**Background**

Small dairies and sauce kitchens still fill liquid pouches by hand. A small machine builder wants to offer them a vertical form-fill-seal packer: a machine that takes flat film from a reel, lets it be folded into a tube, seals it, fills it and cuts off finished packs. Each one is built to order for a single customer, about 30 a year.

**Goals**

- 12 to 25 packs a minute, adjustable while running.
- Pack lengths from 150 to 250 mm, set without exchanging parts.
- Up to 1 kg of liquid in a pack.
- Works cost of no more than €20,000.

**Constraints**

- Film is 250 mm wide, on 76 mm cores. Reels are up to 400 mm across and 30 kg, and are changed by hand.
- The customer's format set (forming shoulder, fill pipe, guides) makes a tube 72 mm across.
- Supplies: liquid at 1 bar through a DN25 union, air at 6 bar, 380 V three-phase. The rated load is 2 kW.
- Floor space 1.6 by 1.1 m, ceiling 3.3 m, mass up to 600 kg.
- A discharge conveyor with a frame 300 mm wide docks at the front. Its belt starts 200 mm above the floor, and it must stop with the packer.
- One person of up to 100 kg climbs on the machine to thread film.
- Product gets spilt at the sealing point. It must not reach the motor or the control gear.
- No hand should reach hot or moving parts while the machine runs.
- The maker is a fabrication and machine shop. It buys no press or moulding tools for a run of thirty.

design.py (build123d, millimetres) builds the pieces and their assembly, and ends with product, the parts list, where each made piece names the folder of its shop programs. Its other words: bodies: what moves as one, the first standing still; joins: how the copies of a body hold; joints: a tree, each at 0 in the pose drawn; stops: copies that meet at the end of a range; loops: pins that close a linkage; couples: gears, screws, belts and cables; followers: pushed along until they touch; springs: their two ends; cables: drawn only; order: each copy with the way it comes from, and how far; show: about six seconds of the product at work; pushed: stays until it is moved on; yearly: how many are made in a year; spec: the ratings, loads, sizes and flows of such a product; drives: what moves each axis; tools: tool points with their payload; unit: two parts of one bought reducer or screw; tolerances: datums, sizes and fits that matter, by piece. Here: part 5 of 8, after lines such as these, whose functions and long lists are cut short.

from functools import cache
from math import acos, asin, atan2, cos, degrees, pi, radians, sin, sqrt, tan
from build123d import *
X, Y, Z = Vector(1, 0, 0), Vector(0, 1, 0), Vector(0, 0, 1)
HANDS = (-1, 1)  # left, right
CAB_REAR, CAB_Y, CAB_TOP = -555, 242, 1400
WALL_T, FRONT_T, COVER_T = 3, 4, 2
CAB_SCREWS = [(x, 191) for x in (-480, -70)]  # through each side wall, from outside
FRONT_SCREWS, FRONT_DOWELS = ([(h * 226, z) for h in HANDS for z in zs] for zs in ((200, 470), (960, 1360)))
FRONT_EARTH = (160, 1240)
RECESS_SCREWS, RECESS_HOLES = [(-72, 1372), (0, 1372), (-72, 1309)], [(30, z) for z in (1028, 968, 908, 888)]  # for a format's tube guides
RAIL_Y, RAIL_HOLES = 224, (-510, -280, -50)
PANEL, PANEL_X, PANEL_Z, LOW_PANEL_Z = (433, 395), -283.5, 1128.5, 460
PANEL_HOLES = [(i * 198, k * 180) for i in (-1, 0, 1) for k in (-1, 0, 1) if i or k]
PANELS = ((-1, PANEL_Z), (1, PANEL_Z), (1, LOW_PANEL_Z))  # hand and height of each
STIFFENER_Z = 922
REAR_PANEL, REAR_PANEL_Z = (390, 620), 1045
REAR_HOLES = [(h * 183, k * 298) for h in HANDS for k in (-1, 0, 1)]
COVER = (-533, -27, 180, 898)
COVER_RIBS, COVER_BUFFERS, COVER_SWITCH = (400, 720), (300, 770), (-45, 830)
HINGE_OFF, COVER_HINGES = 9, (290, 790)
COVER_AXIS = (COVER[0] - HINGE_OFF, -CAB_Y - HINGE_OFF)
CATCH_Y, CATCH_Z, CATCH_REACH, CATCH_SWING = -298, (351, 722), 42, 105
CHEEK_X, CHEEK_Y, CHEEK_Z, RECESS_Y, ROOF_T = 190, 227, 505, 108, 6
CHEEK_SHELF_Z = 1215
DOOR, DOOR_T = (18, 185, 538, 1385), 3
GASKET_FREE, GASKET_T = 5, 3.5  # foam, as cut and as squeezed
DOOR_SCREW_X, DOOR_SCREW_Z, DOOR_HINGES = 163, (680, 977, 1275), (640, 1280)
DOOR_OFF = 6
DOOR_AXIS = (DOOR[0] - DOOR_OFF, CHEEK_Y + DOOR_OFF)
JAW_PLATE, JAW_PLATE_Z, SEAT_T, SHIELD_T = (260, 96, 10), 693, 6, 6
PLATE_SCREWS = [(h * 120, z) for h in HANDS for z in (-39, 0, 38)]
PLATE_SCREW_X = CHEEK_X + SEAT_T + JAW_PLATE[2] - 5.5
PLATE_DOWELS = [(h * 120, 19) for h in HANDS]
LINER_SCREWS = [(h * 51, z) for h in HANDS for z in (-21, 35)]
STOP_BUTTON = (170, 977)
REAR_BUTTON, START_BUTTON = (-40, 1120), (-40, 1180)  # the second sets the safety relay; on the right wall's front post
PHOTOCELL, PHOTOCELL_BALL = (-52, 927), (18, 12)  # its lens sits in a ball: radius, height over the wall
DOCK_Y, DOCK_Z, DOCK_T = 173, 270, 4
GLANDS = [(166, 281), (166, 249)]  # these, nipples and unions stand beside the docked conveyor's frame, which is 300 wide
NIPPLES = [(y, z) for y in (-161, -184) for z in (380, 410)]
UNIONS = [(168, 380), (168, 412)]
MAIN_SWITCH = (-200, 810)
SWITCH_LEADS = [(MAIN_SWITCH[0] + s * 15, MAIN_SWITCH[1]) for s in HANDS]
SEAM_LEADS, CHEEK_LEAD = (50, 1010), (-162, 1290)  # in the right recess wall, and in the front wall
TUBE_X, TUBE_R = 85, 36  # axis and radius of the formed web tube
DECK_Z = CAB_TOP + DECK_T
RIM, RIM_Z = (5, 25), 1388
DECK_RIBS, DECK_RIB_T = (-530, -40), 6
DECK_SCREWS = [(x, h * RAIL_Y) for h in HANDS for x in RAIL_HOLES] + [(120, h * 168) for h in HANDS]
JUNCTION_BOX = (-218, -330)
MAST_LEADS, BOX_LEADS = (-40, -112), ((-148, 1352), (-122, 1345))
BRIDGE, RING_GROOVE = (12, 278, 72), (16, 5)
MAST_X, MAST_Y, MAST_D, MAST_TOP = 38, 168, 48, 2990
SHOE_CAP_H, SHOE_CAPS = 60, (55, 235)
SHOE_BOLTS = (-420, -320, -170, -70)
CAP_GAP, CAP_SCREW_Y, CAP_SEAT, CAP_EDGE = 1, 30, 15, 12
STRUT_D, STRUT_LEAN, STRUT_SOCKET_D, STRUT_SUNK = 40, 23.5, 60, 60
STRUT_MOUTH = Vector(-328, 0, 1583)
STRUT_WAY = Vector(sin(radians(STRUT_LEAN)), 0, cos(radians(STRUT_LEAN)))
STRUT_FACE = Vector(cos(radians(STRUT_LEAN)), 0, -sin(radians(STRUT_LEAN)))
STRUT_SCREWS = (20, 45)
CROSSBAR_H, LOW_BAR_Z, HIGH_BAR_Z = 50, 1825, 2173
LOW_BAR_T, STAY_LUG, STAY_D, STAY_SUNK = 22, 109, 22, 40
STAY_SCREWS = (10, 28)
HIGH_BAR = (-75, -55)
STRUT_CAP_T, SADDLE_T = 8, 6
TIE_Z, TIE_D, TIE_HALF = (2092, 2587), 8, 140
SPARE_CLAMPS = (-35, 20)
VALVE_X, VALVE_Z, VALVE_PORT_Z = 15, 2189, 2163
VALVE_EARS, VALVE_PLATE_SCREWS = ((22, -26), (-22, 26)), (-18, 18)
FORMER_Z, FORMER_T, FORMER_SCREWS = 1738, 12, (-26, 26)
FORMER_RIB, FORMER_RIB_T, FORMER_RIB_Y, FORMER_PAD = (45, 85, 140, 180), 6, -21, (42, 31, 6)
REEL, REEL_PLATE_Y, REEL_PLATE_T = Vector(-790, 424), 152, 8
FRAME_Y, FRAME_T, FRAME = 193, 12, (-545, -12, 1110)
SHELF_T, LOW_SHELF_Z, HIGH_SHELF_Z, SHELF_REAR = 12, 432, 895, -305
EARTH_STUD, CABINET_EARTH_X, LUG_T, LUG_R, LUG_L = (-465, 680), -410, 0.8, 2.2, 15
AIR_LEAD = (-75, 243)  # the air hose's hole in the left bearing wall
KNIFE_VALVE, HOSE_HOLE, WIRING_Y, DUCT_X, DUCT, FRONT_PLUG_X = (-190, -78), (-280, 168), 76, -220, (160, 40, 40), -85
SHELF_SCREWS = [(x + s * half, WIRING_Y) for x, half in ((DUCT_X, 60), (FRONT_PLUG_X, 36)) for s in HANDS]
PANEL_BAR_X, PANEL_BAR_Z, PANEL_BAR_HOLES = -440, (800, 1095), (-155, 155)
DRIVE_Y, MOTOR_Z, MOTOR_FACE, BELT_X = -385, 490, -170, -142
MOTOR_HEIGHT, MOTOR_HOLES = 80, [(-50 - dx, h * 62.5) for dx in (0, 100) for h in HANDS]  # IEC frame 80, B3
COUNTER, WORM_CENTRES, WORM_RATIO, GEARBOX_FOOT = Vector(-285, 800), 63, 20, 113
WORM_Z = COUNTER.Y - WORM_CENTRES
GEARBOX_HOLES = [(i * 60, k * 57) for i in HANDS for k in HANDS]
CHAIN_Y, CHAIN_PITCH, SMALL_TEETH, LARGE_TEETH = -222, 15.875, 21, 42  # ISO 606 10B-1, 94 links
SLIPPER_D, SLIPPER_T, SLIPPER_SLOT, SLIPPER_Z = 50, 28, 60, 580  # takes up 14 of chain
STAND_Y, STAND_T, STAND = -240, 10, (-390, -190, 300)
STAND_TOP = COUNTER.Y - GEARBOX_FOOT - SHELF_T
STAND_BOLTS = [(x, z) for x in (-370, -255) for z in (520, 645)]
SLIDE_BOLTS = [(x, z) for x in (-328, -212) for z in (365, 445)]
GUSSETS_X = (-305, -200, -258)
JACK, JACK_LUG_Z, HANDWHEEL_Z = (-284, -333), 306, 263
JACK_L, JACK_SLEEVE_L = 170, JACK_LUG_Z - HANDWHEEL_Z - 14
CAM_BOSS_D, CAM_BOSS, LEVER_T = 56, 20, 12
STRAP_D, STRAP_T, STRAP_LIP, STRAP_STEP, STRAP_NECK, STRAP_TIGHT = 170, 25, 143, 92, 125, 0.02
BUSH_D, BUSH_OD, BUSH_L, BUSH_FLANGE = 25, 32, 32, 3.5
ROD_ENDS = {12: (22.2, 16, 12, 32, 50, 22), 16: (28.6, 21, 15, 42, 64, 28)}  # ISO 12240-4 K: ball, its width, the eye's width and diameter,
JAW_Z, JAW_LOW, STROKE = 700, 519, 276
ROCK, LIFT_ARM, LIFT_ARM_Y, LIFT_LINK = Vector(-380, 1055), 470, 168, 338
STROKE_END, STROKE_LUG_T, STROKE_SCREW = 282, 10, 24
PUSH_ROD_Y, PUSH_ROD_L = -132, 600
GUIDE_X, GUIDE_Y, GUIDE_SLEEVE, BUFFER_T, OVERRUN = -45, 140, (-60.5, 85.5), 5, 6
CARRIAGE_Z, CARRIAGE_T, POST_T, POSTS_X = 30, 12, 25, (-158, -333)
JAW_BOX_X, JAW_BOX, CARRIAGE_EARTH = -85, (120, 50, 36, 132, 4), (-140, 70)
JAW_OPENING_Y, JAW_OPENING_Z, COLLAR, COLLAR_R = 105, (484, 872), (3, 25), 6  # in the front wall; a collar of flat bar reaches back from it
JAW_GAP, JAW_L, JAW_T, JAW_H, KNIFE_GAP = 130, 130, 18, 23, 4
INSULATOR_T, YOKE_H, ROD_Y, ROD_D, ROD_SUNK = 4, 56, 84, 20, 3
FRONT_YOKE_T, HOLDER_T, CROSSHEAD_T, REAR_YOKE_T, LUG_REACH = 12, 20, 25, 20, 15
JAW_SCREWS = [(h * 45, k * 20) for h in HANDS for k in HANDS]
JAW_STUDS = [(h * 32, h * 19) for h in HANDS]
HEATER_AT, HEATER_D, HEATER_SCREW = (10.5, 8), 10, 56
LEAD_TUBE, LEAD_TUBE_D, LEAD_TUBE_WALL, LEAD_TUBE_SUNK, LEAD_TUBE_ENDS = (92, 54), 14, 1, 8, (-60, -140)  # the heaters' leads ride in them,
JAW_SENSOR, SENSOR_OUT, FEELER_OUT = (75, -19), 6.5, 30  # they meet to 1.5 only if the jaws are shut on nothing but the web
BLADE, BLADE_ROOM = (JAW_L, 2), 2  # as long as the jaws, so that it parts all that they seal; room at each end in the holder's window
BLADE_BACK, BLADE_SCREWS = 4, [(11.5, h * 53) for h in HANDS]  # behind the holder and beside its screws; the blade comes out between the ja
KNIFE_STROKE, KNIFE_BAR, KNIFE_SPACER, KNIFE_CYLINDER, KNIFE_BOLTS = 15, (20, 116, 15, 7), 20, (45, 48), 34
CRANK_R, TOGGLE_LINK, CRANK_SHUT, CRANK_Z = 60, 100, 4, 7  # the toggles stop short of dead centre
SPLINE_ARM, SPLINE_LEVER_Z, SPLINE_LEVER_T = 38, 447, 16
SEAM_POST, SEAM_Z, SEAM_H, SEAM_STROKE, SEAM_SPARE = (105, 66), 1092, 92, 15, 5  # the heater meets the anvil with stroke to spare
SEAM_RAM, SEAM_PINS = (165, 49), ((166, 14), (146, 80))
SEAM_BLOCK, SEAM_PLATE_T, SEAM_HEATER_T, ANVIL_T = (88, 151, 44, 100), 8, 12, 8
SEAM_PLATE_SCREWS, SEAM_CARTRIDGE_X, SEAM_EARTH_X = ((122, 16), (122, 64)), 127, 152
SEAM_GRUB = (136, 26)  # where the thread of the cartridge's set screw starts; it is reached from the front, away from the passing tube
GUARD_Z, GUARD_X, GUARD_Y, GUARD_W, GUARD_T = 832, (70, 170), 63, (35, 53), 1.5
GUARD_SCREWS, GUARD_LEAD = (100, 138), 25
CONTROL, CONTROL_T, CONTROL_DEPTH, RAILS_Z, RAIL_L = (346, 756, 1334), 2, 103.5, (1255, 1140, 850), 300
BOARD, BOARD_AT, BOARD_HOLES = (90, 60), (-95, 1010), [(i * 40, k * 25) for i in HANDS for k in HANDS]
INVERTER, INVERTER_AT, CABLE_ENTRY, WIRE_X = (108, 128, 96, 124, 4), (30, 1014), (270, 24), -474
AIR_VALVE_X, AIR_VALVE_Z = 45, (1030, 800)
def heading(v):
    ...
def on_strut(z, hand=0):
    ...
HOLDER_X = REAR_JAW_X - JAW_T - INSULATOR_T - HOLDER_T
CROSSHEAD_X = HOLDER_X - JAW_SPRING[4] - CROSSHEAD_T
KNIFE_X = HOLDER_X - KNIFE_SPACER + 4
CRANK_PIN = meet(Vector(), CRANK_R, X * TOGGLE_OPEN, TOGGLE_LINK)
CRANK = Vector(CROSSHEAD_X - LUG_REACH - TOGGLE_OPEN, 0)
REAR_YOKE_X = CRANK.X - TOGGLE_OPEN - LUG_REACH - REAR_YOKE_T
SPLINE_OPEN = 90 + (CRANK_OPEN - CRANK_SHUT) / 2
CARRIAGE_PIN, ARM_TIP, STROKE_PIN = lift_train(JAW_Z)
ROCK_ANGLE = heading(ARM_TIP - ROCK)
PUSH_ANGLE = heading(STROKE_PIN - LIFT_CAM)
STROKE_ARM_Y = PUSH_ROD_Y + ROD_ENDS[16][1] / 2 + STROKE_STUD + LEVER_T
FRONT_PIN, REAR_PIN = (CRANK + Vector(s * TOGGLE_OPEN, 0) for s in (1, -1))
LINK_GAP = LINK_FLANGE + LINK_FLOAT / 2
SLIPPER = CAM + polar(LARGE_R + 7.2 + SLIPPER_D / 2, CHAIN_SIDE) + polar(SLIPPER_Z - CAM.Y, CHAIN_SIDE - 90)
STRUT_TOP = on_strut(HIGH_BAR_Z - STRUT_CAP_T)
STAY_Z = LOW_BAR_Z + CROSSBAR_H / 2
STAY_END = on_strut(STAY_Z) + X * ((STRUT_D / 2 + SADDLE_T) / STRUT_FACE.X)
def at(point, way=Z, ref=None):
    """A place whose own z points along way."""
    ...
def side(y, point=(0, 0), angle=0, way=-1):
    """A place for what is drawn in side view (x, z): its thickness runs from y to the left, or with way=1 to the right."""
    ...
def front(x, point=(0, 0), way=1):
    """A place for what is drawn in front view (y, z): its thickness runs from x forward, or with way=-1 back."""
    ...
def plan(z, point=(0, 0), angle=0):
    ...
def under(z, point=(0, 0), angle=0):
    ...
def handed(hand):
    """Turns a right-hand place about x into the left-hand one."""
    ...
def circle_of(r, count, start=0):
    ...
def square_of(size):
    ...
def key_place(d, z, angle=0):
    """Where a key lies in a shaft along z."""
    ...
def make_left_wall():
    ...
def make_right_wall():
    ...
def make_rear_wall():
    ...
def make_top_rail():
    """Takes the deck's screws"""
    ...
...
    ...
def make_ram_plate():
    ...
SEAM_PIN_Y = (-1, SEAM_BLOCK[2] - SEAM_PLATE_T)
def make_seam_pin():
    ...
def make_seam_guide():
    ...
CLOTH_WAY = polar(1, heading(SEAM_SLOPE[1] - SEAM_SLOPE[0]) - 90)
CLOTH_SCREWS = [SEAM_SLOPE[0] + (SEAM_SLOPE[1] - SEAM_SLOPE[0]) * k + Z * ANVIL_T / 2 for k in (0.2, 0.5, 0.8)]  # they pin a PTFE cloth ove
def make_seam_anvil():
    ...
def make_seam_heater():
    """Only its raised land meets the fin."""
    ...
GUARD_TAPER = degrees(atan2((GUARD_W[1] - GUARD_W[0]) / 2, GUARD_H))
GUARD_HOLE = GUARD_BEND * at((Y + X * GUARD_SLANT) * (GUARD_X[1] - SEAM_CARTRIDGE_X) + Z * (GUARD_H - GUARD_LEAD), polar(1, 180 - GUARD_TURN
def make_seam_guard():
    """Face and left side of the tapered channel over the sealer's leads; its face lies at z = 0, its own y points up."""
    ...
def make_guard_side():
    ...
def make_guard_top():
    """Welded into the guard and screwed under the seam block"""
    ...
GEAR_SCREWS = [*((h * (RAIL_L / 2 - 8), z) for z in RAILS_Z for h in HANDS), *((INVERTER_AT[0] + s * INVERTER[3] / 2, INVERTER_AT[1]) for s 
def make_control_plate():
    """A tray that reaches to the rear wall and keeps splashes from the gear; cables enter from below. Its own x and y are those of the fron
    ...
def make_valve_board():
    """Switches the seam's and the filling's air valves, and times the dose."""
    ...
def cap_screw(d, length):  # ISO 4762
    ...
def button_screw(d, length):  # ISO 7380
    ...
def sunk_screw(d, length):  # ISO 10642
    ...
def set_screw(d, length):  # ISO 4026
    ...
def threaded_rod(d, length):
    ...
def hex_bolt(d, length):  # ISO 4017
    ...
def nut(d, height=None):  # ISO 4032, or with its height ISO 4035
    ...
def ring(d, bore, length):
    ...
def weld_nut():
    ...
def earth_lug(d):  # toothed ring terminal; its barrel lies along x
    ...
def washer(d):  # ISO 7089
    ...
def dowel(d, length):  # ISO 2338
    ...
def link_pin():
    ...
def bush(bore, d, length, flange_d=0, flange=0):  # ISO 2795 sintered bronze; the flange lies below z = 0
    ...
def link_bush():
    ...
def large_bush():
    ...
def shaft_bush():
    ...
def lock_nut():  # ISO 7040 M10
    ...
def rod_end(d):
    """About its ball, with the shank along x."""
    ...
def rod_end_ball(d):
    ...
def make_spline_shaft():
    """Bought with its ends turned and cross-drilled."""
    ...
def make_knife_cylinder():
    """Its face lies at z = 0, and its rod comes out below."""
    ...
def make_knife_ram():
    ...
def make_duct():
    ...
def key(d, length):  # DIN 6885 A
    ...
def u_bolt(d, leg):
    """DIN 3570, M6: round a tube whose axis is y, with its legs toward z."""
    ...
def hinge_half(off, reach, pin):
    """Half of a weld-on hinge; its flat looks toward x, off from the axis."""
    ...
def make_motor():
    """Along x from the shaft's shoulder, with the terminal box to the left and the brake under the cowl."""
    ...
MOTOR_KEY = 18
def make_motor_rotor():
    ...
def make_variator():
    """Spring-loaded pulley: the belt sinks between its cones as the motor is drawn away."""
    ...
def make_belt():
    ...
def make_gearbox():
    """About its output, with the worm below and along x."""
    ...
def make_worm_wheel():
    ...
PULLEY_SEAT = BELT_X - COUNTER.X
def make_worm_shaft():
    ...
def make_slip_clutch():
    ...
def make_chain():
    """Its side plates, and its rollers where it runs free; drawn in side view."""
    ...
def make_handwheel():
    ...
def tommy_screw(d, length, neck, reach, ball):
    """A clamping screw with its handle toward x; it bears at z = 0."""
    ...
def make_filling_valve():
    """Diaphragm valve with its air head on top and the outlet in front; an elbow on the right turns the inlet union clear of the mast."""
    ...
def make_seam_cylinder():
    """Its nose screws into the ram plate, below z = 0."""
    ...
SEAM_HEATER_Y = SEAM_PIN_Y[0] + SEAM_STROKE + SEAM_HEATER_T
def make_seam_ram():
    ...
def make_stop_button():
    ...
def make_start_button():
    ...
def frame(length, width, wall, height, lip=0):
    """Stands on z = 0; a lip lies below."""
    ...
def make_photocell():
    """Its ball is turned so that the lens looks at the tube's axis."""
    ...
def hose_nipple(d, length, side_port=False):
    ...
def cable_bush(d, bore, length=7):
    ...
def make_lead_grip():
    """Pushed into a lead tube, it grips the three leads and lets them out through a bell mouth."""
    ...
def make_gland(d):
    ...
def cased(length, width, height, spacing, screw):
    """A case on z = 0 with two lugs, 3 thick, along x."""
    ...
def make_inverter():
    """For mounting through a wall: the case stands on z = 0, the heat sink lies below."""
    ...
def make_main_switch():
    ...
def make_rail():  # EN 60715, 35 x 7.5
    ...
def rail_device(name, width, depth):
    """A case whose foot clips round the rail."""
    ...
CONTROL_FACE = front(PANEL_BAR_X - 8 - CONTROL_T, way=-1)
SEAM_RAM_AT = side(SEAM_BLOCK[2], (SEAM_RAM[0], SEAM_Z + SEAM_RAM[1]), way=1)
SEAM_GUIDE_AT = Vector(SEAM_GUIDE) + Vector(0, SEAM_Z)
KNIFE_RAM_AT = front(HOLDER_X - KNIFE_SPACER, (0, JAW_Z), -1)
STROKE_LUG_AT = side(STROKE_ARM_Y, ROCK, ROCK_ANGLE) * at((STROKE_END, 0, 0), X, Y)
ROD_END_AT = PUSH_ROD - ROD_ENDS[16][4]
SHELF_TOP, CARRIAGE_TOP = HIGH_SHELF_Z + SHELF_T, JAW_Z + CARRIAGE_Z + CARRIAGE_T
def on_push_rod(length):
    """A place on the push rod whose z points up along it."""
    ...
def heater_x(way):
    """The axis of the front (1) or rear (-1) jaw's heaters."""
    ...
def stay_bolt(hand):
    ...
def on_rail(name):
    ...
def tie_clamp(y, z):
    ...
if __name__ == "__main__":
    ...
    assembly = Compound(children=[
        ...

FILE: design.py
        *[front(HOLDER_X + HOLDER_T, (h * ROD_Y, JAW_Z), -1) * bush(ROD_D, 24, HOLDER_T) for h in HANDS],  # Holder bush
        *[at((HOLDER_X + HOLDER_T, 0, JAW_Z + k * KNIFE_GAP / 2), X, Y * k) * make_jaw_insulator() for k in HANDS],  # Jaw insulator
        *[at((HOLDER_X + HOLDER_T + INSULATOR_T, 0, JAW_Z + k * KNIFE_GAP / 2), X, Y * k) * make_jaw_bar() for k in HANDS],  # Jaw bar
        *[side(-JAW_L / 2, (heater_x(-1), JAW_Z + k * (KNIFE_GAP / 2 + HEATER_AT[1])), way=1) * ring(HEATER_D, 0, JAW_L) for k in HANDS],  # Jaw heater
        *[at((heater_x(-1), -HEATER_SCREW, JAW_Z + k * (KNIFE_GAP / 2 + JAW_H)), Z * k) * set_screw(4, 10) for k in HANDS],  # Heater screw
        plan(JAW_Z + KNIFE_GAP / 2 + JAW_H, (heater_x(-1), HEATER_SCREW), 90) * earth_lug(4),  # Earth lug-2
        plan(JAW_Z + KNIFE_GAP / 2 + JAW_H + LUG_T, (heater_x(-1), HEATER_SCREW)) * button_screw(4, 6),  # Earth lug screw-2
        front(LEAD_TUBE_ENDS[1], (LEAD_TUBE[0], JAW_Z + LEAD_TUBE[1])) * make_rear_lead_tube(),  # Rear lead tube-1
        *[front(x, (LEAD_TUBE[0], JAW_Z + LEAD_TUBE[1]), way) * make_lead_grip() for x, way in zip((LEAD_TUBE_ENDS[1], HOLDER_X + HOLDER_T), HANDS)],  # Lead grip
        front(HOLDER_X + HOLDER_T + SENSOR_OUT, (JAW_SENSOR[0], JAW_Z + JAW_SENSOR[1])) * threaded_rod(8, 45),  # Jaw sensor-1
        front(HOLDER_X + HOLDER_T, (JAW_SENSOR[0], JAW_Z + JAW_SENSOR[1])) * nut(8, 4),  # Jaw sensor nut-1
        *[front(HOLDER_X, (y, JAW_Z + z), -1) * cap_screw(5, 35) for y, z in JAW_SCREWS],  # Rear jaw screw
        *[front(HOLDER_X, (h * ROD_Y, JAW_Z), -1) * make_jaw_spring() for h in HANDS],  # Jaw spring
        front(CROSSHEAD_X, (0, JAW_Z)) * make_crosshead(),  # Crosshead-1
        plan(JAW_Z + CRANK_Z, FRONT_PIN) * make_link_lug(),  # Link lug-1
        *[front(CROSSHEAD_X + CROSSHEAD_T, (h * ROD_Y, JAW_Z), -1) * bush(ROD_D, 24, POST_T) for h in HANDS],  # Rod bush
        KNIFE_RAM_AT * make_knife_cylinder(),  # Knife cylinder-1
        KNIFE_RAM_AT * make_knife_ram(),  # Knife ram-1
        *[KNIFE_RAM_AT * plan(-KNIFE_SPACER, c) * make_knife_spacer() for c in square_of(KNIFE_BOLTS)],  # Knife spacer
        *[KNIFE_RAM_AT * plan(KNIFE_CYLINDER[1] - 5.5, c) * cap_screw(5, 70) for c in square_of(KNIFE_BOLTS)],  # Knife cylinder screw
        plan(JAW_Z, (KNIFE_X, 0)) * make_knife_bar(),  # Knife bar-1
        plan(JAW_Z - BLADE[1] / 2, (KNIFE_X, 0)) * make_knife(),  # Knife-1
        *[plan(JAW_Z + BLADE[1] / 2, (KNIFE_X + x, y)) * button_screw(4, 8) for x, y in BLADE_SCREWS],  # Knife screw
        *[front(HOLDER_X, (y, JAW_Z + z), -1) * nut(8) for y, z in JAW_STUDS],  # Nut M8
        *[front(CROSSHEAD_X, (y, JAW_Z + z), -1) * cap_screw(8, 120) for y, z in JAW_STUDS],  # Jaw bolt
        front(REAR_YOKE_X, (0, JAW_Z)) * make_rear_yoke(),  # Rear yoke-1
        plan(JAW_Z + CRANK_Z, REAR_PIN, 180) * make_link_lug(),  # Link lug-2
        *[front(REAR_YOKE_X, (h * ROD_Y, JAW_Z), -1) * cap_screw(8, 30) for h in HANDS],  # Rear rod screw
        under(JAW_Z + CRANK_Z - LINK_GAP, CRANK + CRANK_PIN, heading(FRONT_PIN - (CRANK + CRANK_PIN))) * make_toggle_link(),  # Toggle link-1
        *[under(JAW_Z + CRANK_Z - LINK_GAP, c) * link_bush() for c in (CRANK + CRANK_PIN, FRONT_PIN)],  # Link bush
        *[under(JAW_Z + CRANK_Z, c) * link_pin() for c in (CRANK + CRANK_PIN, FRONT_PIN)],  # Link pin
        under(JAW_Z + CRANK_Z - LINK_GAP, CRANK - CRANK_PIN, heading(REAR_PIN - (CRANK - CRANK_PIN))) * make_toggle_link(),  # Toggle link-2
        *[under(JAW_Z + CRANK_Z - LINK_GAP, c) * link_bush() for c in (CRANK - CRANK_PIN, REAR_PIN)],  # Link bush
        *[under(JAW_Z + CRANK_Z, c) * link_pin() for c in (CRANK - CRANK_PIN, REAR_PIN)],  # Link pin
        *[plan(LOW_SHELF_Z, (GUIDE_X, h * GUIDE_Y)) * make_guide_shaft() for h in HANDS],  # Guide shaft
        *[front(GUIDE_X + BUSH_D / 2 + 16, (h * GUIDE_Y, z + SHELF_T / 2)) * set_screw(6, 16) for z in (LOW_SHELF_Z, HIGH_SHELF_Z) for h in HANDS],  # Guide shaft screw
        plan(SPLINE_FOOT, CRANK, SPLINE_OPEN) * make_spline_shaft(),  # Spline shaft-1
        plan(SPLINE_LEVER_Z, CRANK, SPLINE_OPEN) * make_spline_lever(),  # Spline lever-1
        plan(SPLINE_LEVER_Z + SPLINE_LEVER_T / 2, CRANK, SPLINE_OPEN) * at((0, -20, 0), Y) * dowel(8, 40),  # Spline pin-1
        plan(SHELF_TOP, CRANK) * make_spline_cap(),  # Spline cap-1
        plan(HIGH_SHELF_Z, CRANK) * shaft_bush(),  # Spline bush-2
        *[plan(SHELF_TOP + 8, CRANK + c) * cap_screw(6, 16) for c in circle_of(30, 3)],  # Seat screw
        plan(SHELF_TOP, KNIFE_VALVE) * cased(28, 50, 22, 40, 3),  # Air valve-1
        *[plan(SHELF_TOP + 3, (KNIFE_VALVE[0] + s * 20, KNIFE_VALVE[1])) * button_screw(3, 6) for s in HANDS],  # Air valve screw
        plan(SHELF_TOP, HOSE_HOLE) * cable_bush(14, 11),  # Cable bush-1
        plan(SHELF_TOP, (DUCT_X, WIRING_Y)) * make_duct(),  # Cable duct-1
        plan(SHELF_TOP, (FRONT_PLUG_X, WIRING_Y)) * cased(60, 40, 44, 72, 4),  # Front plug-1
        *[plan(SHELF_TOP + t, c) * button_screw(4, 10) for t, c in zip((2, 2, 3, 3), SHELF_SCREWS)],  # Mounting screw
        # Rock shaft and lift links
        side(0, ROCK) * make_rock_tube(),  # Rock tube-1
        side(STROKE_ARM_Y, ROCK, ROCK_ANGLE) * make_stroke_arm(),  # Stroke arm-1
        STROKE_LUG_AT * make_stroke_lug(),  # Stroke lug-1
        *[side(h * (LIFT_ARM_Y + LEVER_T / 2) + LEVER_T / 2, ROCK, ROCK_ANGLE) * make_lift_arm() for h in HANDS],  # Lift arm
        *[side(h * ROCK_HALF, ROCK, way=-h) * large_bush() for h in HANDS],  # Lever bush
        side(0, ROCK) * make_rock_axle(),  # Rock axle-1
        *[side(h * (FRAME_Y + FRAME_T), ROCK, way=h) * make_end_washer() for h in HANDS],  # End washer
        *[side(h * (FRAME_Y + FRAME_T + 3), ROCK, way=h) * button_screw(8, 16) for h in HANDS],  # End screw
        on_push_rod((STRAP_NECK + ROD_END_AT + PUSH_ROD_L) / 2) * threaded_rod(16, PUSH_ROD_L),  # Push rod-1
        *[on_push_rod(s) * nut(16, 8) for s in (STRAP_NECK, ROD_END_AT - 8)],  # Push rod nut
        side(PUSH_ROD_Y, STROKE_PIN, PUSH_ANGLE + 180) * rod_end(16),  # Push rod end-1
        side(PUSH_ROD_Y, STROKE_PIN) * rod_end_ball(16),  # Push rod ball-1
        side(STROKE_ARM_Y - LEVER_T, STROKE_PIN, ROCK_ANGLE) * make_stroke_stud(),  # Stroke stud-1
        side(STROKE_ARM_Y + 20, STROKE_PIN, way=1) * threaded_rod(16, 90),  # Stroke bolt-1
        side(STROKE_ARM_Y, STROKE_PIN, way=1) * washer(16),  # Stroke washer-1
        side(PUSH_ROD_Y - ROD_ENDS[16][1] / 2, STROKE_PIN) * nut(16),  # Stud nut-2
        side(STROKE_ARM_Y + 3, STROKE_PIN, way=1) * nut(16),  # Stud nut-3
        STROKE_LUG_AT * plan(STROKE_LUG_T, STROKE_SCREW_AT) * hex_bolt(10, 200),  # Stroke screw-1
        STROKE_LUG_AT * under(-0.1, STROKE_SCREW_AT) * lock_nut(),  # Stroke screw nut-1
        side(LINK_GAP - LIFT_ARM_Y, ARM_TIP, heading(CARRIAGE_PIN - ARM_TIP), 1) * make_lift_link(),  # Lift link-1
        *[side(LINK_GAP - LIFT_ARM_Y, c, way=1) * link_bush() for c in (ARM_TIP, CARRIAGE_PIN)],  # Link bush
        side(LIFT_ARM_Y - LINK_GAP, ARM_TIP, heading(CARRIAGE_PIN - ARM_TIP), -1) * make_lift_link(),  # Lift link-2
        *[side(LIFT_ARM_Y - LINK_GAP, c, way=-1) * link_bush() for c in (ARM_TIP, CARRIAGE_PIN)],  # Link bush
        *[side(h * LIFT_ARM_Y, c, way=-h) * link_pin() for c in (ARM_TIP, CARRIAGE_PIN) for h in HANDS],  # Link pin
        # Control gear
        side(FRAME_Y, EARTH_STUD, 90) * earth_lug(6),  # Frame earth lug-1
        side(FRAME_Y - LUG_T, EARTH_STUD) * button_screw(6, 10),  # Earth screw-1
        front(PANEL_BAR_X - 8) * make_control_plate(),  # Control plate-1
        under(CONTROL[1] + CONTROL_T, (WIRE_X, 0), 90) * frame(*(size + 0.08 for size in CABLE_ENTRY), 3, 10, 4),  # Cable entry-1
        *[CONTROL_FACE * plan(-CONTROL_T, Vector(BOARD_AT) + Vector(c)) * ring(4.2, 3, 8) for c in BOARD_HOLES],  # Standoff
        *[CONTROL_FACE * Pos(0, z) * make_rail() for z in RAILS_Z],  # Rail
        CONTROL_FACE * plan(0, INVERTER_AT) * make_inverter(),  # Inverter-1
        *[CONTROL_FACE * under(-CONTROL_T, c) * nut(4) for c in GEAR_SCREWS],  # Nut M4
        *[CONTROL_FACE * plan(1, c) * button_screw(4, 8) for c in GEAR_SCREWS[:6]],  # Rail screw
        *[CONTROL_FACE * plan(3, c) * button_screw(4, 10) for c in GEAR_SCREWS[6:]],  # Mounting screw
        *[place * rail_device("Motor breaker", 45, 76) for place in on_rail("Motor breaker")],  # Motor breaker
        *[place * rail_device("Contactor", 45, 86) for place in on_rail("Contactor")],  # Contactor
        *[place * rail_device("Heater breaker", 36, 70) for place in on_rail("Heater breaker")],  # Heater breaker
        *[place * rail_device("Supply breaker", 36, 70) for place in on_rail("Supply breaker")],  # Supply breaker
        *[place * rail_device("Power supply", 70, 60) for place in on_rail("Power supply")],  # Power supply
        *[place * rail_device("Safety relay", 23, 95) for place in on_rail("Safety relay")],  # Safety relay
        *[place * rail_device("Logic module", 144, 58) for place in on_rail("Logic module")],  # Logic module
        *[place * rail_device("Terminal strip", 220, 70) for place in on_rail("Terminal strip")],  # Terminal strip
        *[place * rail_device("Conveyor contactor", 36, 70) for place in on_rail("Conveyor contactor")],  # Conveyor contactor
        CONTROL_FACE * plan(8 - CONTROL_T, BOARD_AT) * make_valve_board(),  # Valve board-1
        *[CONTROL_FACE * plan(9.6 - CONTROL_T, Vector(BOARD_AT) + Vector(c)) * button_screw(3, 6) for c in BOARD_HOLES],  # Board screw
        *[CONTROL_FACE * Pos(y, z) * button_screw(6, 10) for y in PANEL_BAR_HOLES for z in PANEL_BAR_Z],  # Control plate screw
        # Cabinet
        front(CAB_REAR) * make_rear_wall(),  # Rear wall-1
        side(-CAB_Y) * make_left_wall(),  # Left wall-1
        side(CAB_Y) * make_right_wall(),  # Right wall-1
        *[side(h * (CAB_Y - WALL_T), (PANEL_X + u, z + v), way=-h) * weld_nut() for h, z in PANELS for u, v in PANEL_HOLES],  # Weld nut
        *[side(CAB_Y - WALL_T, (MAIN_SWITCH[0] + s * 48, MAIN_SWITCH[1])) * weld_nut() for s in HANDS],  # Weld nut
        *[front(CAB_REAR + WALL_T, (y, REAR_PANEL_Z + z)) * weld_nut() for y, z in REAR_HOLES],  # Weld nut
        *[plan(CAB_TOP - 8, (RAIL_HOLES[1], h * RAIL_Y)) * make_top_rail() for h in HANDS],  # Top rail
        side(-REEL_PLATE_Y) * make_left_reel_plate(),  # Left reel plate-1
        side(REEL_PLATE_Y + REEL_PLATE_T) * make_right_reel_plate(),  # Right reel plate-1
        *[plan(z, (COVER[1], -CAB_Y)) * make_catch_keeper() for z in CATCH_Z],  # Catch keeper
        *[plan(z, COVER_AXIS, 90) * hinge_half(HINGE_OFF, 22, True) for z in COVER_HINGES],  # Cover hinge pin
        under(CAB_TOP - 8, (CABINET_EARTH_X, RAIL_Y), 180) * earth_lug(4),  # Earth lug-3
        under(CAB_TOP - 8 - LUG_T, (CABINET_EARTH_X, RAIL_Y)) * button_screw(4, 6),  # Earth lug screw-3
        side(WALL_T - CAB_Y, (PANEL_X, STIFFENER_Z), way=1) * make_wall_stiffener(),  # Wall stiffener-1
        *[side(-CAB_Y, (PANEL_X + s * PANEL_HOLES[-1][0], STIFFENER_Z)) * button_screw(5, 8) for s in HANDS],  # Wall screw
        *[side(h * CAB_Y, c, way=h) * button_screw(8, 16) for h in HANDS for c in CAB_SCREWS],  # Cabinet screw
        # Front with its cheeks
        front(-FRONT_T) * make_front_wall(),  # Front wall-1
        *[front(-FRONT_T - COLLAR[1] / 2, (0, sum(JAW_OPENING_Z) / 2), h) * make_apron_collar() for h in HANDS],  # Apron collar
        side(-RECESS_Y) * make_left_recess_wall(),  # Left recess wall-1
        side(RECESS_Y + WALL_T) * make_right_recess_wall(),  # Right recess wall-1
        *[plan(CHEEK_Z + WALL_T / 2) * handed(h) * Pos(0, 0, -WALL_T / 2) * make_cheek_floor() for h in HANDS],  # Cheek floor
        *[plan(CHEEK_SHELF_Z) * handed(h) * Pos(0, 0, -WALL_T / 2) * make_cheek_shelf() for h in HANDS],  # Cheek shelf
        plan(SEAM_ROOF_Z) * make_cheek_roof(),  # Cheek roof-1
        plan(SEAM_ROOF_Z, SEAM_POST) * make_seam_sleeve(),  # Seam sleeve-1
        plan(SEAM_ROOF_Z) * make_sleeve_block(),  # Sleeve block-1
        front(CHEEK_X) * make_fascia(),  # Fascia-1
        *[side(h * (CHEEK_Y - WALL_T), (DOOR_SCREW_X, z), way=-h) * weld_nut() for h in HANDS for z in DOOR_SCREW_Z],  # Weld nut
        *[front(CHEEK_X + (1 - h) * SEAT_T / 2, (0, JAW_PLATE_Z), h) * make_plate_seat() for h in HANDS],  # Plate seat
        front(0, (-DOCK_Y, DOCK_Z)) * make_dock_pad(),  # Dock pad-1
        front(0, (DOCK_Y, DOCK_Z)) * make_gland_pad(),  # Gland pad-1
        front(DOCK_T, (-164, 298)) * make_dock_key(),  # Dock key-1
        *[plan(z, (DOOR_AXIS[0], h * DOOR_AXIS[1]), -90 * h) * hinge_half(DOOR_OFF, 18, True) for h in HANDS for z in DOOR_HINGES],  # Door hinge pin
        *[front(0, c, -1) * dowel(6, 16) for c in FRONT_DOWELS],  # Front dowel
        front(0, PHOTOCELL) * make_photocell(),  # Photocell-1
        front(-FRONT_T, PHOTOCELL, -1) * ring(40, 30, 5),  # Photocell nut-1
        front(CHEEK_X, STOP_BUTTON) * make_stop_button(),  # Stop button-1
        front(CHEEK_X - WALL_T, STOP_BUTTON, -1) * ring(30, 22, 5),  # Button nut-1
        *[front(DOCK_T, c) * make_gland(20) for c in GLANDS],  # Gland
        *[front(0, c) * Rot(0, 0, 90) * hose_nipple(12, 30, True) for c in NIPPLES],  # Nipple
        *[front(0, c) * hose_nipple(16, 38) for c in UNIONS],  # Union
        *[front(-FRONT_T, c, -1) * nut(12, 6) for c in NIPPLES],  # Thin nut
        *[front(-FRONT_T, c, -1) * nut(16, 8) for c in UNIONS],  # Bulkhead nut
        *[side(-RECESS_Y - WALL_T, (AIR_VALVE_X, z), 90) * cased(28, 50, 22, 40, 3) for z in AIR_VALVE_Z],  # Air valve
        *[side(-RECESS_Y - WALL_T - 3, (AIR_VALVE_X, z + s * 20)) * button_screw(3, 6) for z in AIR_VALVE_Z for s in HANDS],  # Air valve screw
        side(SEAM_BLOCK[2], (0, SEAM_Z)) * make_ram_plate(),  # Ram plate-1
        *[side(SEAM_PIN_Y[1], (x, SEAM_Z + z)) * make_seam_pin() for x, z in SEAM_PINS],  # Seam pin
        *[side(SEAM_BLOCK[2], (x, SEAM_Z + z), way=1) * sunk_screw(5, 16) for x, z in SEAM_PINS],  # Sunk screw M5
        plan(SEAM_Z) * make_seam_block(),  # Seam block-1
        *[side(SEAM_PIN_Y[1], (x, SEAM_Z + z)) * sunk_screw(6, 16) for x, z in SEAM_PLATE_SCREWS],  # Sunk screw M6

        SEAM_RAM_AT * make_seam_cylinder(),  # Seam cylinder-1
        SEAM_RAM_AT * make_seam_ram(),  # Seam ram-1
        side(SEAM_HEATER_Y, (0, SEAM_Z)) * make_seam_heater(),  # Seam heater-1
        *[side(SEAM_BLOCK[2] + k * HOLDER_T, SEAM_GUIDE_AT, way=1) * bush(ROD_D, 24, HOLDER_T) for k in range(2)],  # Holder bush
        side(SEAM_HEATER_Y, SEAM_GUIDE_AT, way=1) * make_seam_guide(),  # Seam guide-1
        side(SEAM_HEATER_Y - 2 * SEAM_CORE, SEAM_GUIDE_AT) * sunk_screw(6, 16),  # Sunk screw M6-3
        plan(SEAM_Z, (SEAM_CARTRIDGE_X, SEAM_HEATER_Y - SEAM_CORE)) * ring(6.5, 0, 70),  # Seam cartridge-1
        front(SEAM_CARTRIDGE_X + 7.25, (SEAM_HEATER_Y - SEAM_CORE, SEAM_Z + SEAM_GRUB[1])) * set_screw(4, 4),  # Grub screw M4-1
        under(SEAM_Z, (SEAM_EARTH_X, SEAM_HEATER_Y - SEAM_CORE), 180) * earth_lug(4),  # Earth lug-4
        under(SEAM_Z - LUG_T, (SEAM_EARTH_X, SEAM_HEATER_Y - SEAM_CORE)) * button_screw(4, 6),  # Earth lug screw-4
        plan(CARRIAGE_TOP, CARRIAGE_EARTH) * earth_lug(4),  # Earth lug-5
        plan(CARRIAGE_TOP + LUG_T, CARRIAGE_EARTH) * button_screw(4, 6),  # Earth lug screw-5
        front(-FRONT_T, FRONT_EARTH, -1) * earth_lug(4),  # Earth lug-6
        front(-FRONT_T - LUG_T, FRONT_EARTH, -1) * button_screw(4, 6),  # Earth lug screw-6
        side(SEAM_PIN_Y[0], (0, SEAM_Z)) * make_seam_anvil(),  # Seam anvil-1
        *[side(SEAM_PIN_Y[0], (0, SEAM_Z)) * at(c, CLOTH_WAY, Z) * button_screw(4, 10) for c in CLOTH_SCREWS],  # Mounting screw
        *[side(SEAM_PIN_Y[0] - ANVIL_T, (x, SEAM_Z + z)) * sunk_screw(5, 16) for x, z in SEAM_PINS],  # Sunk screw M5
        front(GUARD_X[1], (GUARD_Y, GUARD_Z)) * make_seam_guard(),  # Seam guard-1
        Pos(0, GUARD_Y + GUARD_W[0] / 2, GUARD_Z) * Rot(90 - GUARD_TAPER, 0, 0) * make_guard_side(),  # Guard side-1
        front(GUARD_X[1], (GUARD_Y, GUARD_Z)) * GUARD_HOLE * cable_bush(10, 7, 4),  # Guard bush-2
        plan(SEAM_Z - WALL_T, (0, GUARD_Y)) * make_guard_top(),  # Guard top-1
        *[under(SEAM_Z - WALL_T, (x, GUARD_Y + 10)) * cap_screw(5, 10) for x in GUARD_SCREWS],  # Guard screw
        plan(SEAM_POST_Z, SEAM_POST) * make_seam_post(),  # Seam post-1
        plan(SEAM_ROOF_Z + SEAM_SLEEVE[1], SEAM_POST) * make_seam_nut(),  # Seam nut-1
        front(SEAM_POST[0] - 12, (SEAM_POST[1], SEAM_LIMIT_Z)) * dowel(4, 24),  # Seam limit pin-1
        front(SEAM_POST[0] + 16, (SEAM_POST[1], SEAM_ROOF_Z + SEAM_SLEEVE[0] / 2)) * set_screw(8, 8),  # Grub screw M8-3
        front(SEAM_POST[0] - 16, (SEAM_POST[1], SEAM_Z + SEAM_H - 15), -1) * set_screw(8, 8),  # Grub screw M8-4
        *[front(-FRONT_T - WALL_T, c, -1) * weld_nut() for c in FRONT_SCREWS],  # Weld nut
        *[front(0, c) * sunk_screw(5, 12) for c in FRONT_SCREWS],  # Front screw
        *[front(CHEEK_X, (y, JAW_PLATE_Z + z)) * dowel(4, 16) for y, z in PLATE_DOWELS],  # Plate dowel
        front(CHEEK_X + SEAT_T, (0, JAW_PLATE_Z)) * make_jaw_plate(),  # Jaw plate-1
        front(CHEEK_X + SEAT_T - SHIELD_T, (0, JAW_PLATE_Z)) * make_heat_shield(),  # Heat shield-1
        *[front(PLATE_SCREW_X, (y, JAW_PLATE_Z + z)) * cap_screw(5, 10) for y, z in LINER_SCREWS],  # Jaw plate screw
        *[front(PLATE_SCREW_X, (y, JAW_PLATE_Z + z)) * cap_screw(5, 10) for y, z in PLATE_SCREWS],  # Jaw plate screw
        side(CAB_Y, REAR_BUTTON, way=1) * make_stop_button(),  # Stop button-2
        side(CAB_Y - WALL_T, REAR_BUTTON) * ring(30, 22, 5),  # Button nut-2
        side(CAB_Y, START_BUTTON, way=1) * make_start_button(),  # Start button-1
        side(CAB_Y - WALL_T, START_BUTTON) * ring(30, 22, 5),  # Button nut-3
        side(CAB_Y, MAIN_SWITCH, way=1) * make_main_switch(),  # Main switch-1
        *[side(CAB_Y - WALL_T, c) * cable_bush(20, 16) for c in SWITCH_LEADS],  # Lead bush
        *[side(CAB_Y + 3, (MAIN_SWITCH[0] + s * 48, MAIN_SWITCH[1]), way=1) * button_screw(5, 12) for s in HANDS],  # Main switch screw
        *[side(-CAB_Y, c) * cable_bush(14, 11) for c in BOX_LEADS],  # Cable bush
        front(0, CHEEK_LEAD) * cable_bush(14, 11),  # Cable bush-4
        side(RECESS_Y + WALL_T, SEAM_LEADS, way=1) * cable_bush(20, 16),  # Lead bush-3
        side(-FRAME_Y, AIR_LEAD, way=1) * cable_bush(20, 16),  # Lead bush-4
        side(-CAB_Y, COVER_SWITCH, 90) * cased(28, 24, 16, 40, 3),  # Cover switch-1
        *[side(-CAB_Y - 3, (COVER_SWITCH[0], COVER_SWITCH[1] + s * 20)) * button_screw(3, 6) for s in HANDS],  # Cover switch screw
        # Cheek doors
        side(-CHEEK_Y - GASKET_T) * make_cheek_door(),  # Cheek door-1
        *[plan(z, (DOOR_AXIS[0], -DOOR_AXIS[1])) * hinge_half(DOOR_OFF, 18, False) for z in DOOR_HINGES],  # Door hinge socket
        side(GASKET_FREE - GASKET_T - CHEEK_Y) * make_door_gasket(),  # Door gasket-1
        side(CHEEK_Y + GASKET_T + DOOR_T) * make_cheek_door(),  # Cheek door-2
        *[plan(z, (DOOR_AXIS[0], DOOR_AXIS[1])) * hinge_half(DOOR_OFF, 18, False) for z in DOOR_HINGES],  # Door hinge socket
        side(CHEEK_Y + GASKET_T) * make_door_gasket(),  # Door gasket-2
        *[side(h * (CHEEK_Y + GASKET_T + DOOR_T), (DOOR_SCREW_X, z), way=h) * button_screw(5, 16) for h in HANDS for z in DOOR_SCREW_Z],  # Door screw
        # Main drive
        side(0, COUNTER) * make_countershaft(),  # Countershaft-1
        at((COUNTER.X + 17.5, 31.5 - FRAME_Y, COUNTER.Y), X) * set_screw(6, 5),  # Counter bearing screw-1
        side(0, COUNTER) * key_place(25, -COUNTER_KEYS[0][0]) * key(25, 40),  # Clutch key-1
        side(CHAIN_Y, COUNTER) * make_slip_clutch(),  # Slip clutch-1
        side(CHAIN_Y, COUNTER) * at((23.5, 0, 49), X) * set_screw(6, 8),  # Hub screw-1
        side(CHAIN_Y) * make_chain(),  # Chain-1
        side(0, COUNTER) * key_place(25, -DRIVE_Y) * key(25, 56),  # Gearbox key-1
        side(STAND_Y) * make_stand_plate(),  # Stand plate-1
        *[side(STAND_Y, c, way=1) * make_stand_spacer() for c in STAND_BOLTS],  # Stand spacer
        plan(STAND_TOP) * make_gearbox_shelf(),  # Gearbox shelf-1
        *[front(x, (STAND_Y - STAND_T, STAND_TOP), -1) * make_stand_gusset() for x in GUSSETS_X[:2]],  # Stand gusset
        plan(JACK_LUG_Z, JACK) * make_jack_lug(),  # Jack lug-1
        side(STAND_Y + SLIPPER_T, SLIPPER) * make_chain_slipper(),  # Chain slipper-1
        side(STAND_Y - STAND_T, SLIPPER) * washer(10),  # Slipper washer-1
        side(STAND_Y - STAND_T - 2, SLIPPER) * hex_bolt(10, 35),  # Slipper bolt-1
        *[side(STAND_Y - STAND_T, c) * hex_bolt(10, 55) for c in STAND_BOLTS],  # Stand bolt
        plan(COUNTER.Y, (COUNTER.X, DRIVE_Y)) * make_gearbox(),  # Gearbox-1
        side(DRIVE_Y, COUNTER) * make_worm_wheel(),  # Worm wheel-1
        front(COUNTER.X, (DRIVE_Y, WORM_Z)) * make_worm_shaft(),  # Worm shaft-1
        front(COUNTER.X, (DRIVE_Y, WORM_Z)) * key_place(19, PULLEY_SEAT + 10) * key(19, 40),  # Worm key-1
        front(BELT_X, (DRIVE_Y, WORM_Z)) * make_worm_pulley(),  # Worm pulley-1
        front(BELT_X, (DRIVE_Y, WORM_Z)) * at((22, 0, 25), X) * set_screw(6, 10),  # Wheel screw-2
        *[plan(STAND_TOP + SHELF_T + 12, (COUNTER.X + x, DRIVE_Y + y)) * cap_screw(8, 20) for x, y in GEARBOX_HOLES],  # Gearbox screw
        side(STAND_Y - STAND_T) * make_motor_slide(),  # Motor slide-1
        plan(MOTOR_BED_Z) * make_motor_bed(),  # Motor bed-1
        front(GUSSETS_X[2], (STAND_Y - 2 * STAND_T, MOTOR_BED_Z), -1) * make_stand_gusset(),  # Stand gusset-3
        plan(MOTOR_BED_Z + STAND_T, JACK) * threaded_rod(12, JACK_L),  # Jack screw-1
        *[plan(z, JACK) * nut(12) for z in (MOTOR_BED_Z - 10.8, JACK_LUG_Z + SHELF_T)],  # Nut M12
        plan(MOTOR_Z, (MOTOR_FACE, DRIVE_Y)) * make_motor(),  # Motor-1
        front(MOTOR_FACE, (DRIVE_Y, MOTOR_Z)) * make_motor_rotor(),  # Motor rotor-1
        *[plan(MOTOR_Z - MOTOR_HEIGHT + 9, (MOTOR_FACE + x, DRIVE_Y + y)) * nut(8) for x, y in MOTOR_HOLES],  # Nut M8
        *[under(MOTOR_BED_Z, (MOTOR_FACE + x, DRIVE_Y + y)) * hex_bolt(8, 30) for x, y in MOTOR_HOLES],  # Motor bolt
        front(MOTOR_FACE, (DRIVE_Y, MOTOR_Z)) * key_place(19, MOTOR_KEY) * key(19, 28),  # Motor key-1
        front(BELT_X, (DRIVE_Y, MOTOR_Z)) * make_variator(),  # Variator-1
        front(BELT_X, (DRIVE_Y, MOTOR_Z)) * at((20, 0, -23), X) * set_screw(6, 8),  # Hub screw-2
        plan(HANDWHEEL_Z + 14, JACK) * make_jack_sleeve(),  # Jack sleeve-1
        plan(HANDWHEEL_Z, JACK) * make_handwheel(),  # Handwheel-1
        *[side(STAND_Y - 2 * STAND_T, c) * washer(8) for c in SLIDE_BOLTS],  # Slide washer
        *[side(STAND_Y - 2 * STAND_T - 1.6, c) * hex_bolt(8, 20) for c in SLIDE_BOLTS],  # Slide bolt
        front(BELT_X, (DRIVE_Y, MOTOR_Z)) * make_belt(),  # Belt-1
        # Deck and mast
        plan(CAB_TOP) * make_deck(),  # Deck-1
        *[plan(RIM_Z + RIM[1] / 2) * handed(h) * make_deck_rim() for h in HANDS],  # Deck rim
        *[front(x - h * DECK_RIB_T / 2, (0, CAB_TOP), h) * make_deck_rib() for x in DECK_RIBS for h in HANDS],  # Deck rib
        front(0, (0, DECK_Z)) * make_deck_bridge(),  # Deck bridge-1
        plan(DECK_Z, MAST_LEADS) * cable_bush(38, 33),  # Deck bush-1
        front(BRIDGE[0], (0, DECK_Z + BRIDGE[2] / 2)) * make_ring_seat(),  # Ring seat-1
        *[front(BRIDGE[0] + 7.5, (h * 27, DECK_Z + BRIDGE[2] / 2)) * cap_screw(6, 16) for h in HANDS],  # Seat screw
        *[plan(DECK_Z, (MAST_X, h * MAST_Y)) * make_mast_shoe() for h in HANDS],  # Mast shoe
        *[under(CAB_TOP, (MAST_X + x, h * MAST_Y)) * hex_bolt(12, 25) for h in HANDS for x in SHOE_BOLTS],  # Shoe bolt
        under(CAB_TOP, JUNCTION_BOX) * cased(76, 70, 52, 92, 5),  # Junction box-1
        *[under(CAB_TOP - 3, (JUNCTION_BOX[0] + s * 46, JUNCTION_BOX[1])) * button_screw(5, 8) for s in HANDS],  # Wall screw
        *[front(0, c) * button_screw(5, 8) for c in RECESS_SCREWS],  # Wall screw
        *[plan(DECK_Z, c) * sunk_screw(6, 12) for c in DECK_SCREWS],  # Deck screw
        plan(DECK_Z, (MAST_X, -MAST_Y)) * make_left_mast_tube(),  # Left mast tube-1
        plan(DECK_Z, (MAST_X, MAST_Y)) * make_right_mast_tube(),  # Right mast tube-1
        *[plan(DECK_Z + z, (MAST_X, h * MAST_Y)) * make_shoe_cap() for h in HANDS for z in SHOE_CAPS],  # Shoe cap
        *[front(MAST_X + CAP_SEAT, (h * MAST_Y + y, DECK_Z + z)) * cap_screw(6, 25) for h in HANDS for low in SHOE_CAPS for _, y, z in cap_screws(low, SHOE_CAP_H)],  # Clamp screw
        plan(LOW_BAR_Z, (MAST_X, 0)) * make_lower_crossbar(),  # Lower crossbar-1
        at(STAY_END - Y * MAST_Y, X, Z) * make_stay(),  # Stay-1
        stay_bolt(-1) * Pos(0, 0, STRUT_D / 2) * make_strut_saddle(),  # Strut saddle-1
        at(STAY_END + Y * MAST_Y, X, Z) * make_stay(),  # Stay-2
        stay_bolt(1) * Pos(0, 0, STRUT_D / 2) * make_strut_saddle(),  # Strut saddle-2
        *[side(h * (MAST_Y + 17), (MAST_X - STAY_LUG + x, STAY_Z), way=h) * set_screw(6, 6) for h in HANDS for x in STAY_SCREWS],  # Stay screw
        front(MAST_X - LOW_BAR_T - FORMER_T, (0, FORMER_Z)) * make_former_slide(),  # Former slide-1
        side(FORMER_RIB_Y, (MAST_X - LOW_BAR_T - FORMER_T, FORMER_Z)) * make_former_rib(),  # Former rib-1
        front(MAST_X - LOW_BAR_T - FORMER_T, (0, STAY_Z), -1) * Rot(0, 0, 142) * tommy_screw(8, 22, 16, 62, 24),  # Former clamp-1
        plan(LOW_BAR_Z + CROSSBAR_H, (MAST_X, 0)) * make_former_shelf(),  # Former shelf-1
        *[plan(LOW_BAR_Z + CROSSBAR_H + 8, (MAST_X - LOW_BAR_T / 2, y)) * sunk_screw(5, 16) for y in FORMER_SCREWS],  # Sunk screw M5
        *[plan(LOW_BAR_Z, (MAST_X, h * MAST_Y)) * make_crossbar_cap() for h in HANDS],  # Crossbar cap
        *[front(MAST_X + CAP_SEAT, (h * MAST_Y + y, z)) * cap_screw(6, 25) for h in HANDS for _, y, z in cap_screws(LOW_BAR_Z, CROSSBAR_H)],  # Clamp screw
        *[at(on_strut(STRUT_MOUTH.Z, h) - STRUT_WAY * STRUT_SUNK, STRUT_WAY, STRUT_FACE) * make_strut() for h in HANDS],  # Strut
        *[plan(STRUT_TOP.Z, (STRUT_TOP.X, h * MAST_Y)) * make_strut_cap() for h in HANDS],  # Strut cap
        *[at(on_strut(STRUT_MOUTH.Z, h) - STRUT_WAY * s - Y * (STRUT_SOCKET_D / 2), -Y) * set_screw(8, 10) for h in HANDS for s in STRUT_SCREWS],  # Strut screw
        *[stay_bolt(h) * u_bolt(40, 36) for h in HANDS],  # Strut U-bolt
        *[stay_bolt(h) * Pos(k * (STRUT_D / 2 + 3), 0, STRUT_D / 2 + SADDLE_T) * nut(6) for h in HANDS for k in HANDS],  # Nut M6
        side(TIE_HALF, (MAST_X, TIE_Z[0])) * make_cross_tie(),  # Cross tie-1
        tie_clamp(SPARE_CLAMPS[0], TIE_Z[0]) * make_left_cross_clamp(),  # Left cross clamp-1
        tie_clamp(SPARE_CLAMPS[1], TIE_Z[0]) * make_right_cross_clamp(),  # Right cross clamp-1
        *[tie_clamp(y, TIE_Z[0]) * at((-10, 0, 0), -X) * set_screw(4, 6) for y in SPARE_CLAMPS],  # Cross clamp screw
        *[plan(TIE_Z[0], (MAST_X, h * MAST_Y)) * handed(h) * make_tie_collar() for h in HANDS],  # Tie collar
        *[front(MAST_X + TIE_D / 2 + 10, (h * (TIE_HALF - 7), TIE_Z[0])) * cap_screw(5, 10) for h in HANDS],  # Collar screw
        *[front(MAST_X + MAST_D / 2 + 10, (h * MAST_Y, TIE_Z[0])) * cap_screw(5, 10) for h in HANDS],  # Collar screw
        plan(HIGH_BAR_Z, (MAST_X, 0)) * make_upper_crossbar(),  # Upper crossbar-1
        plan(VALVE_Z, (VALVE_X, 0)) * make_valve_plate(),  # Valve plate-1
        *[front(MAST_X + HIGH_BAR[0], (y, VALVE_Z + 5), -1) * cap_screw(5, 25) for y in VALVE_PLATE_SCREWS],  # Valve plate screw
        plan(VALVE_Z, (VALVE_X, 0)) * make_filling_valve(),  # Filling valve-1
        plan(VALVE_PORT_Z, (TUBE_X - SPOUT[0] - SPOUT[1], 0)) * make_spout(),  # Spout-1
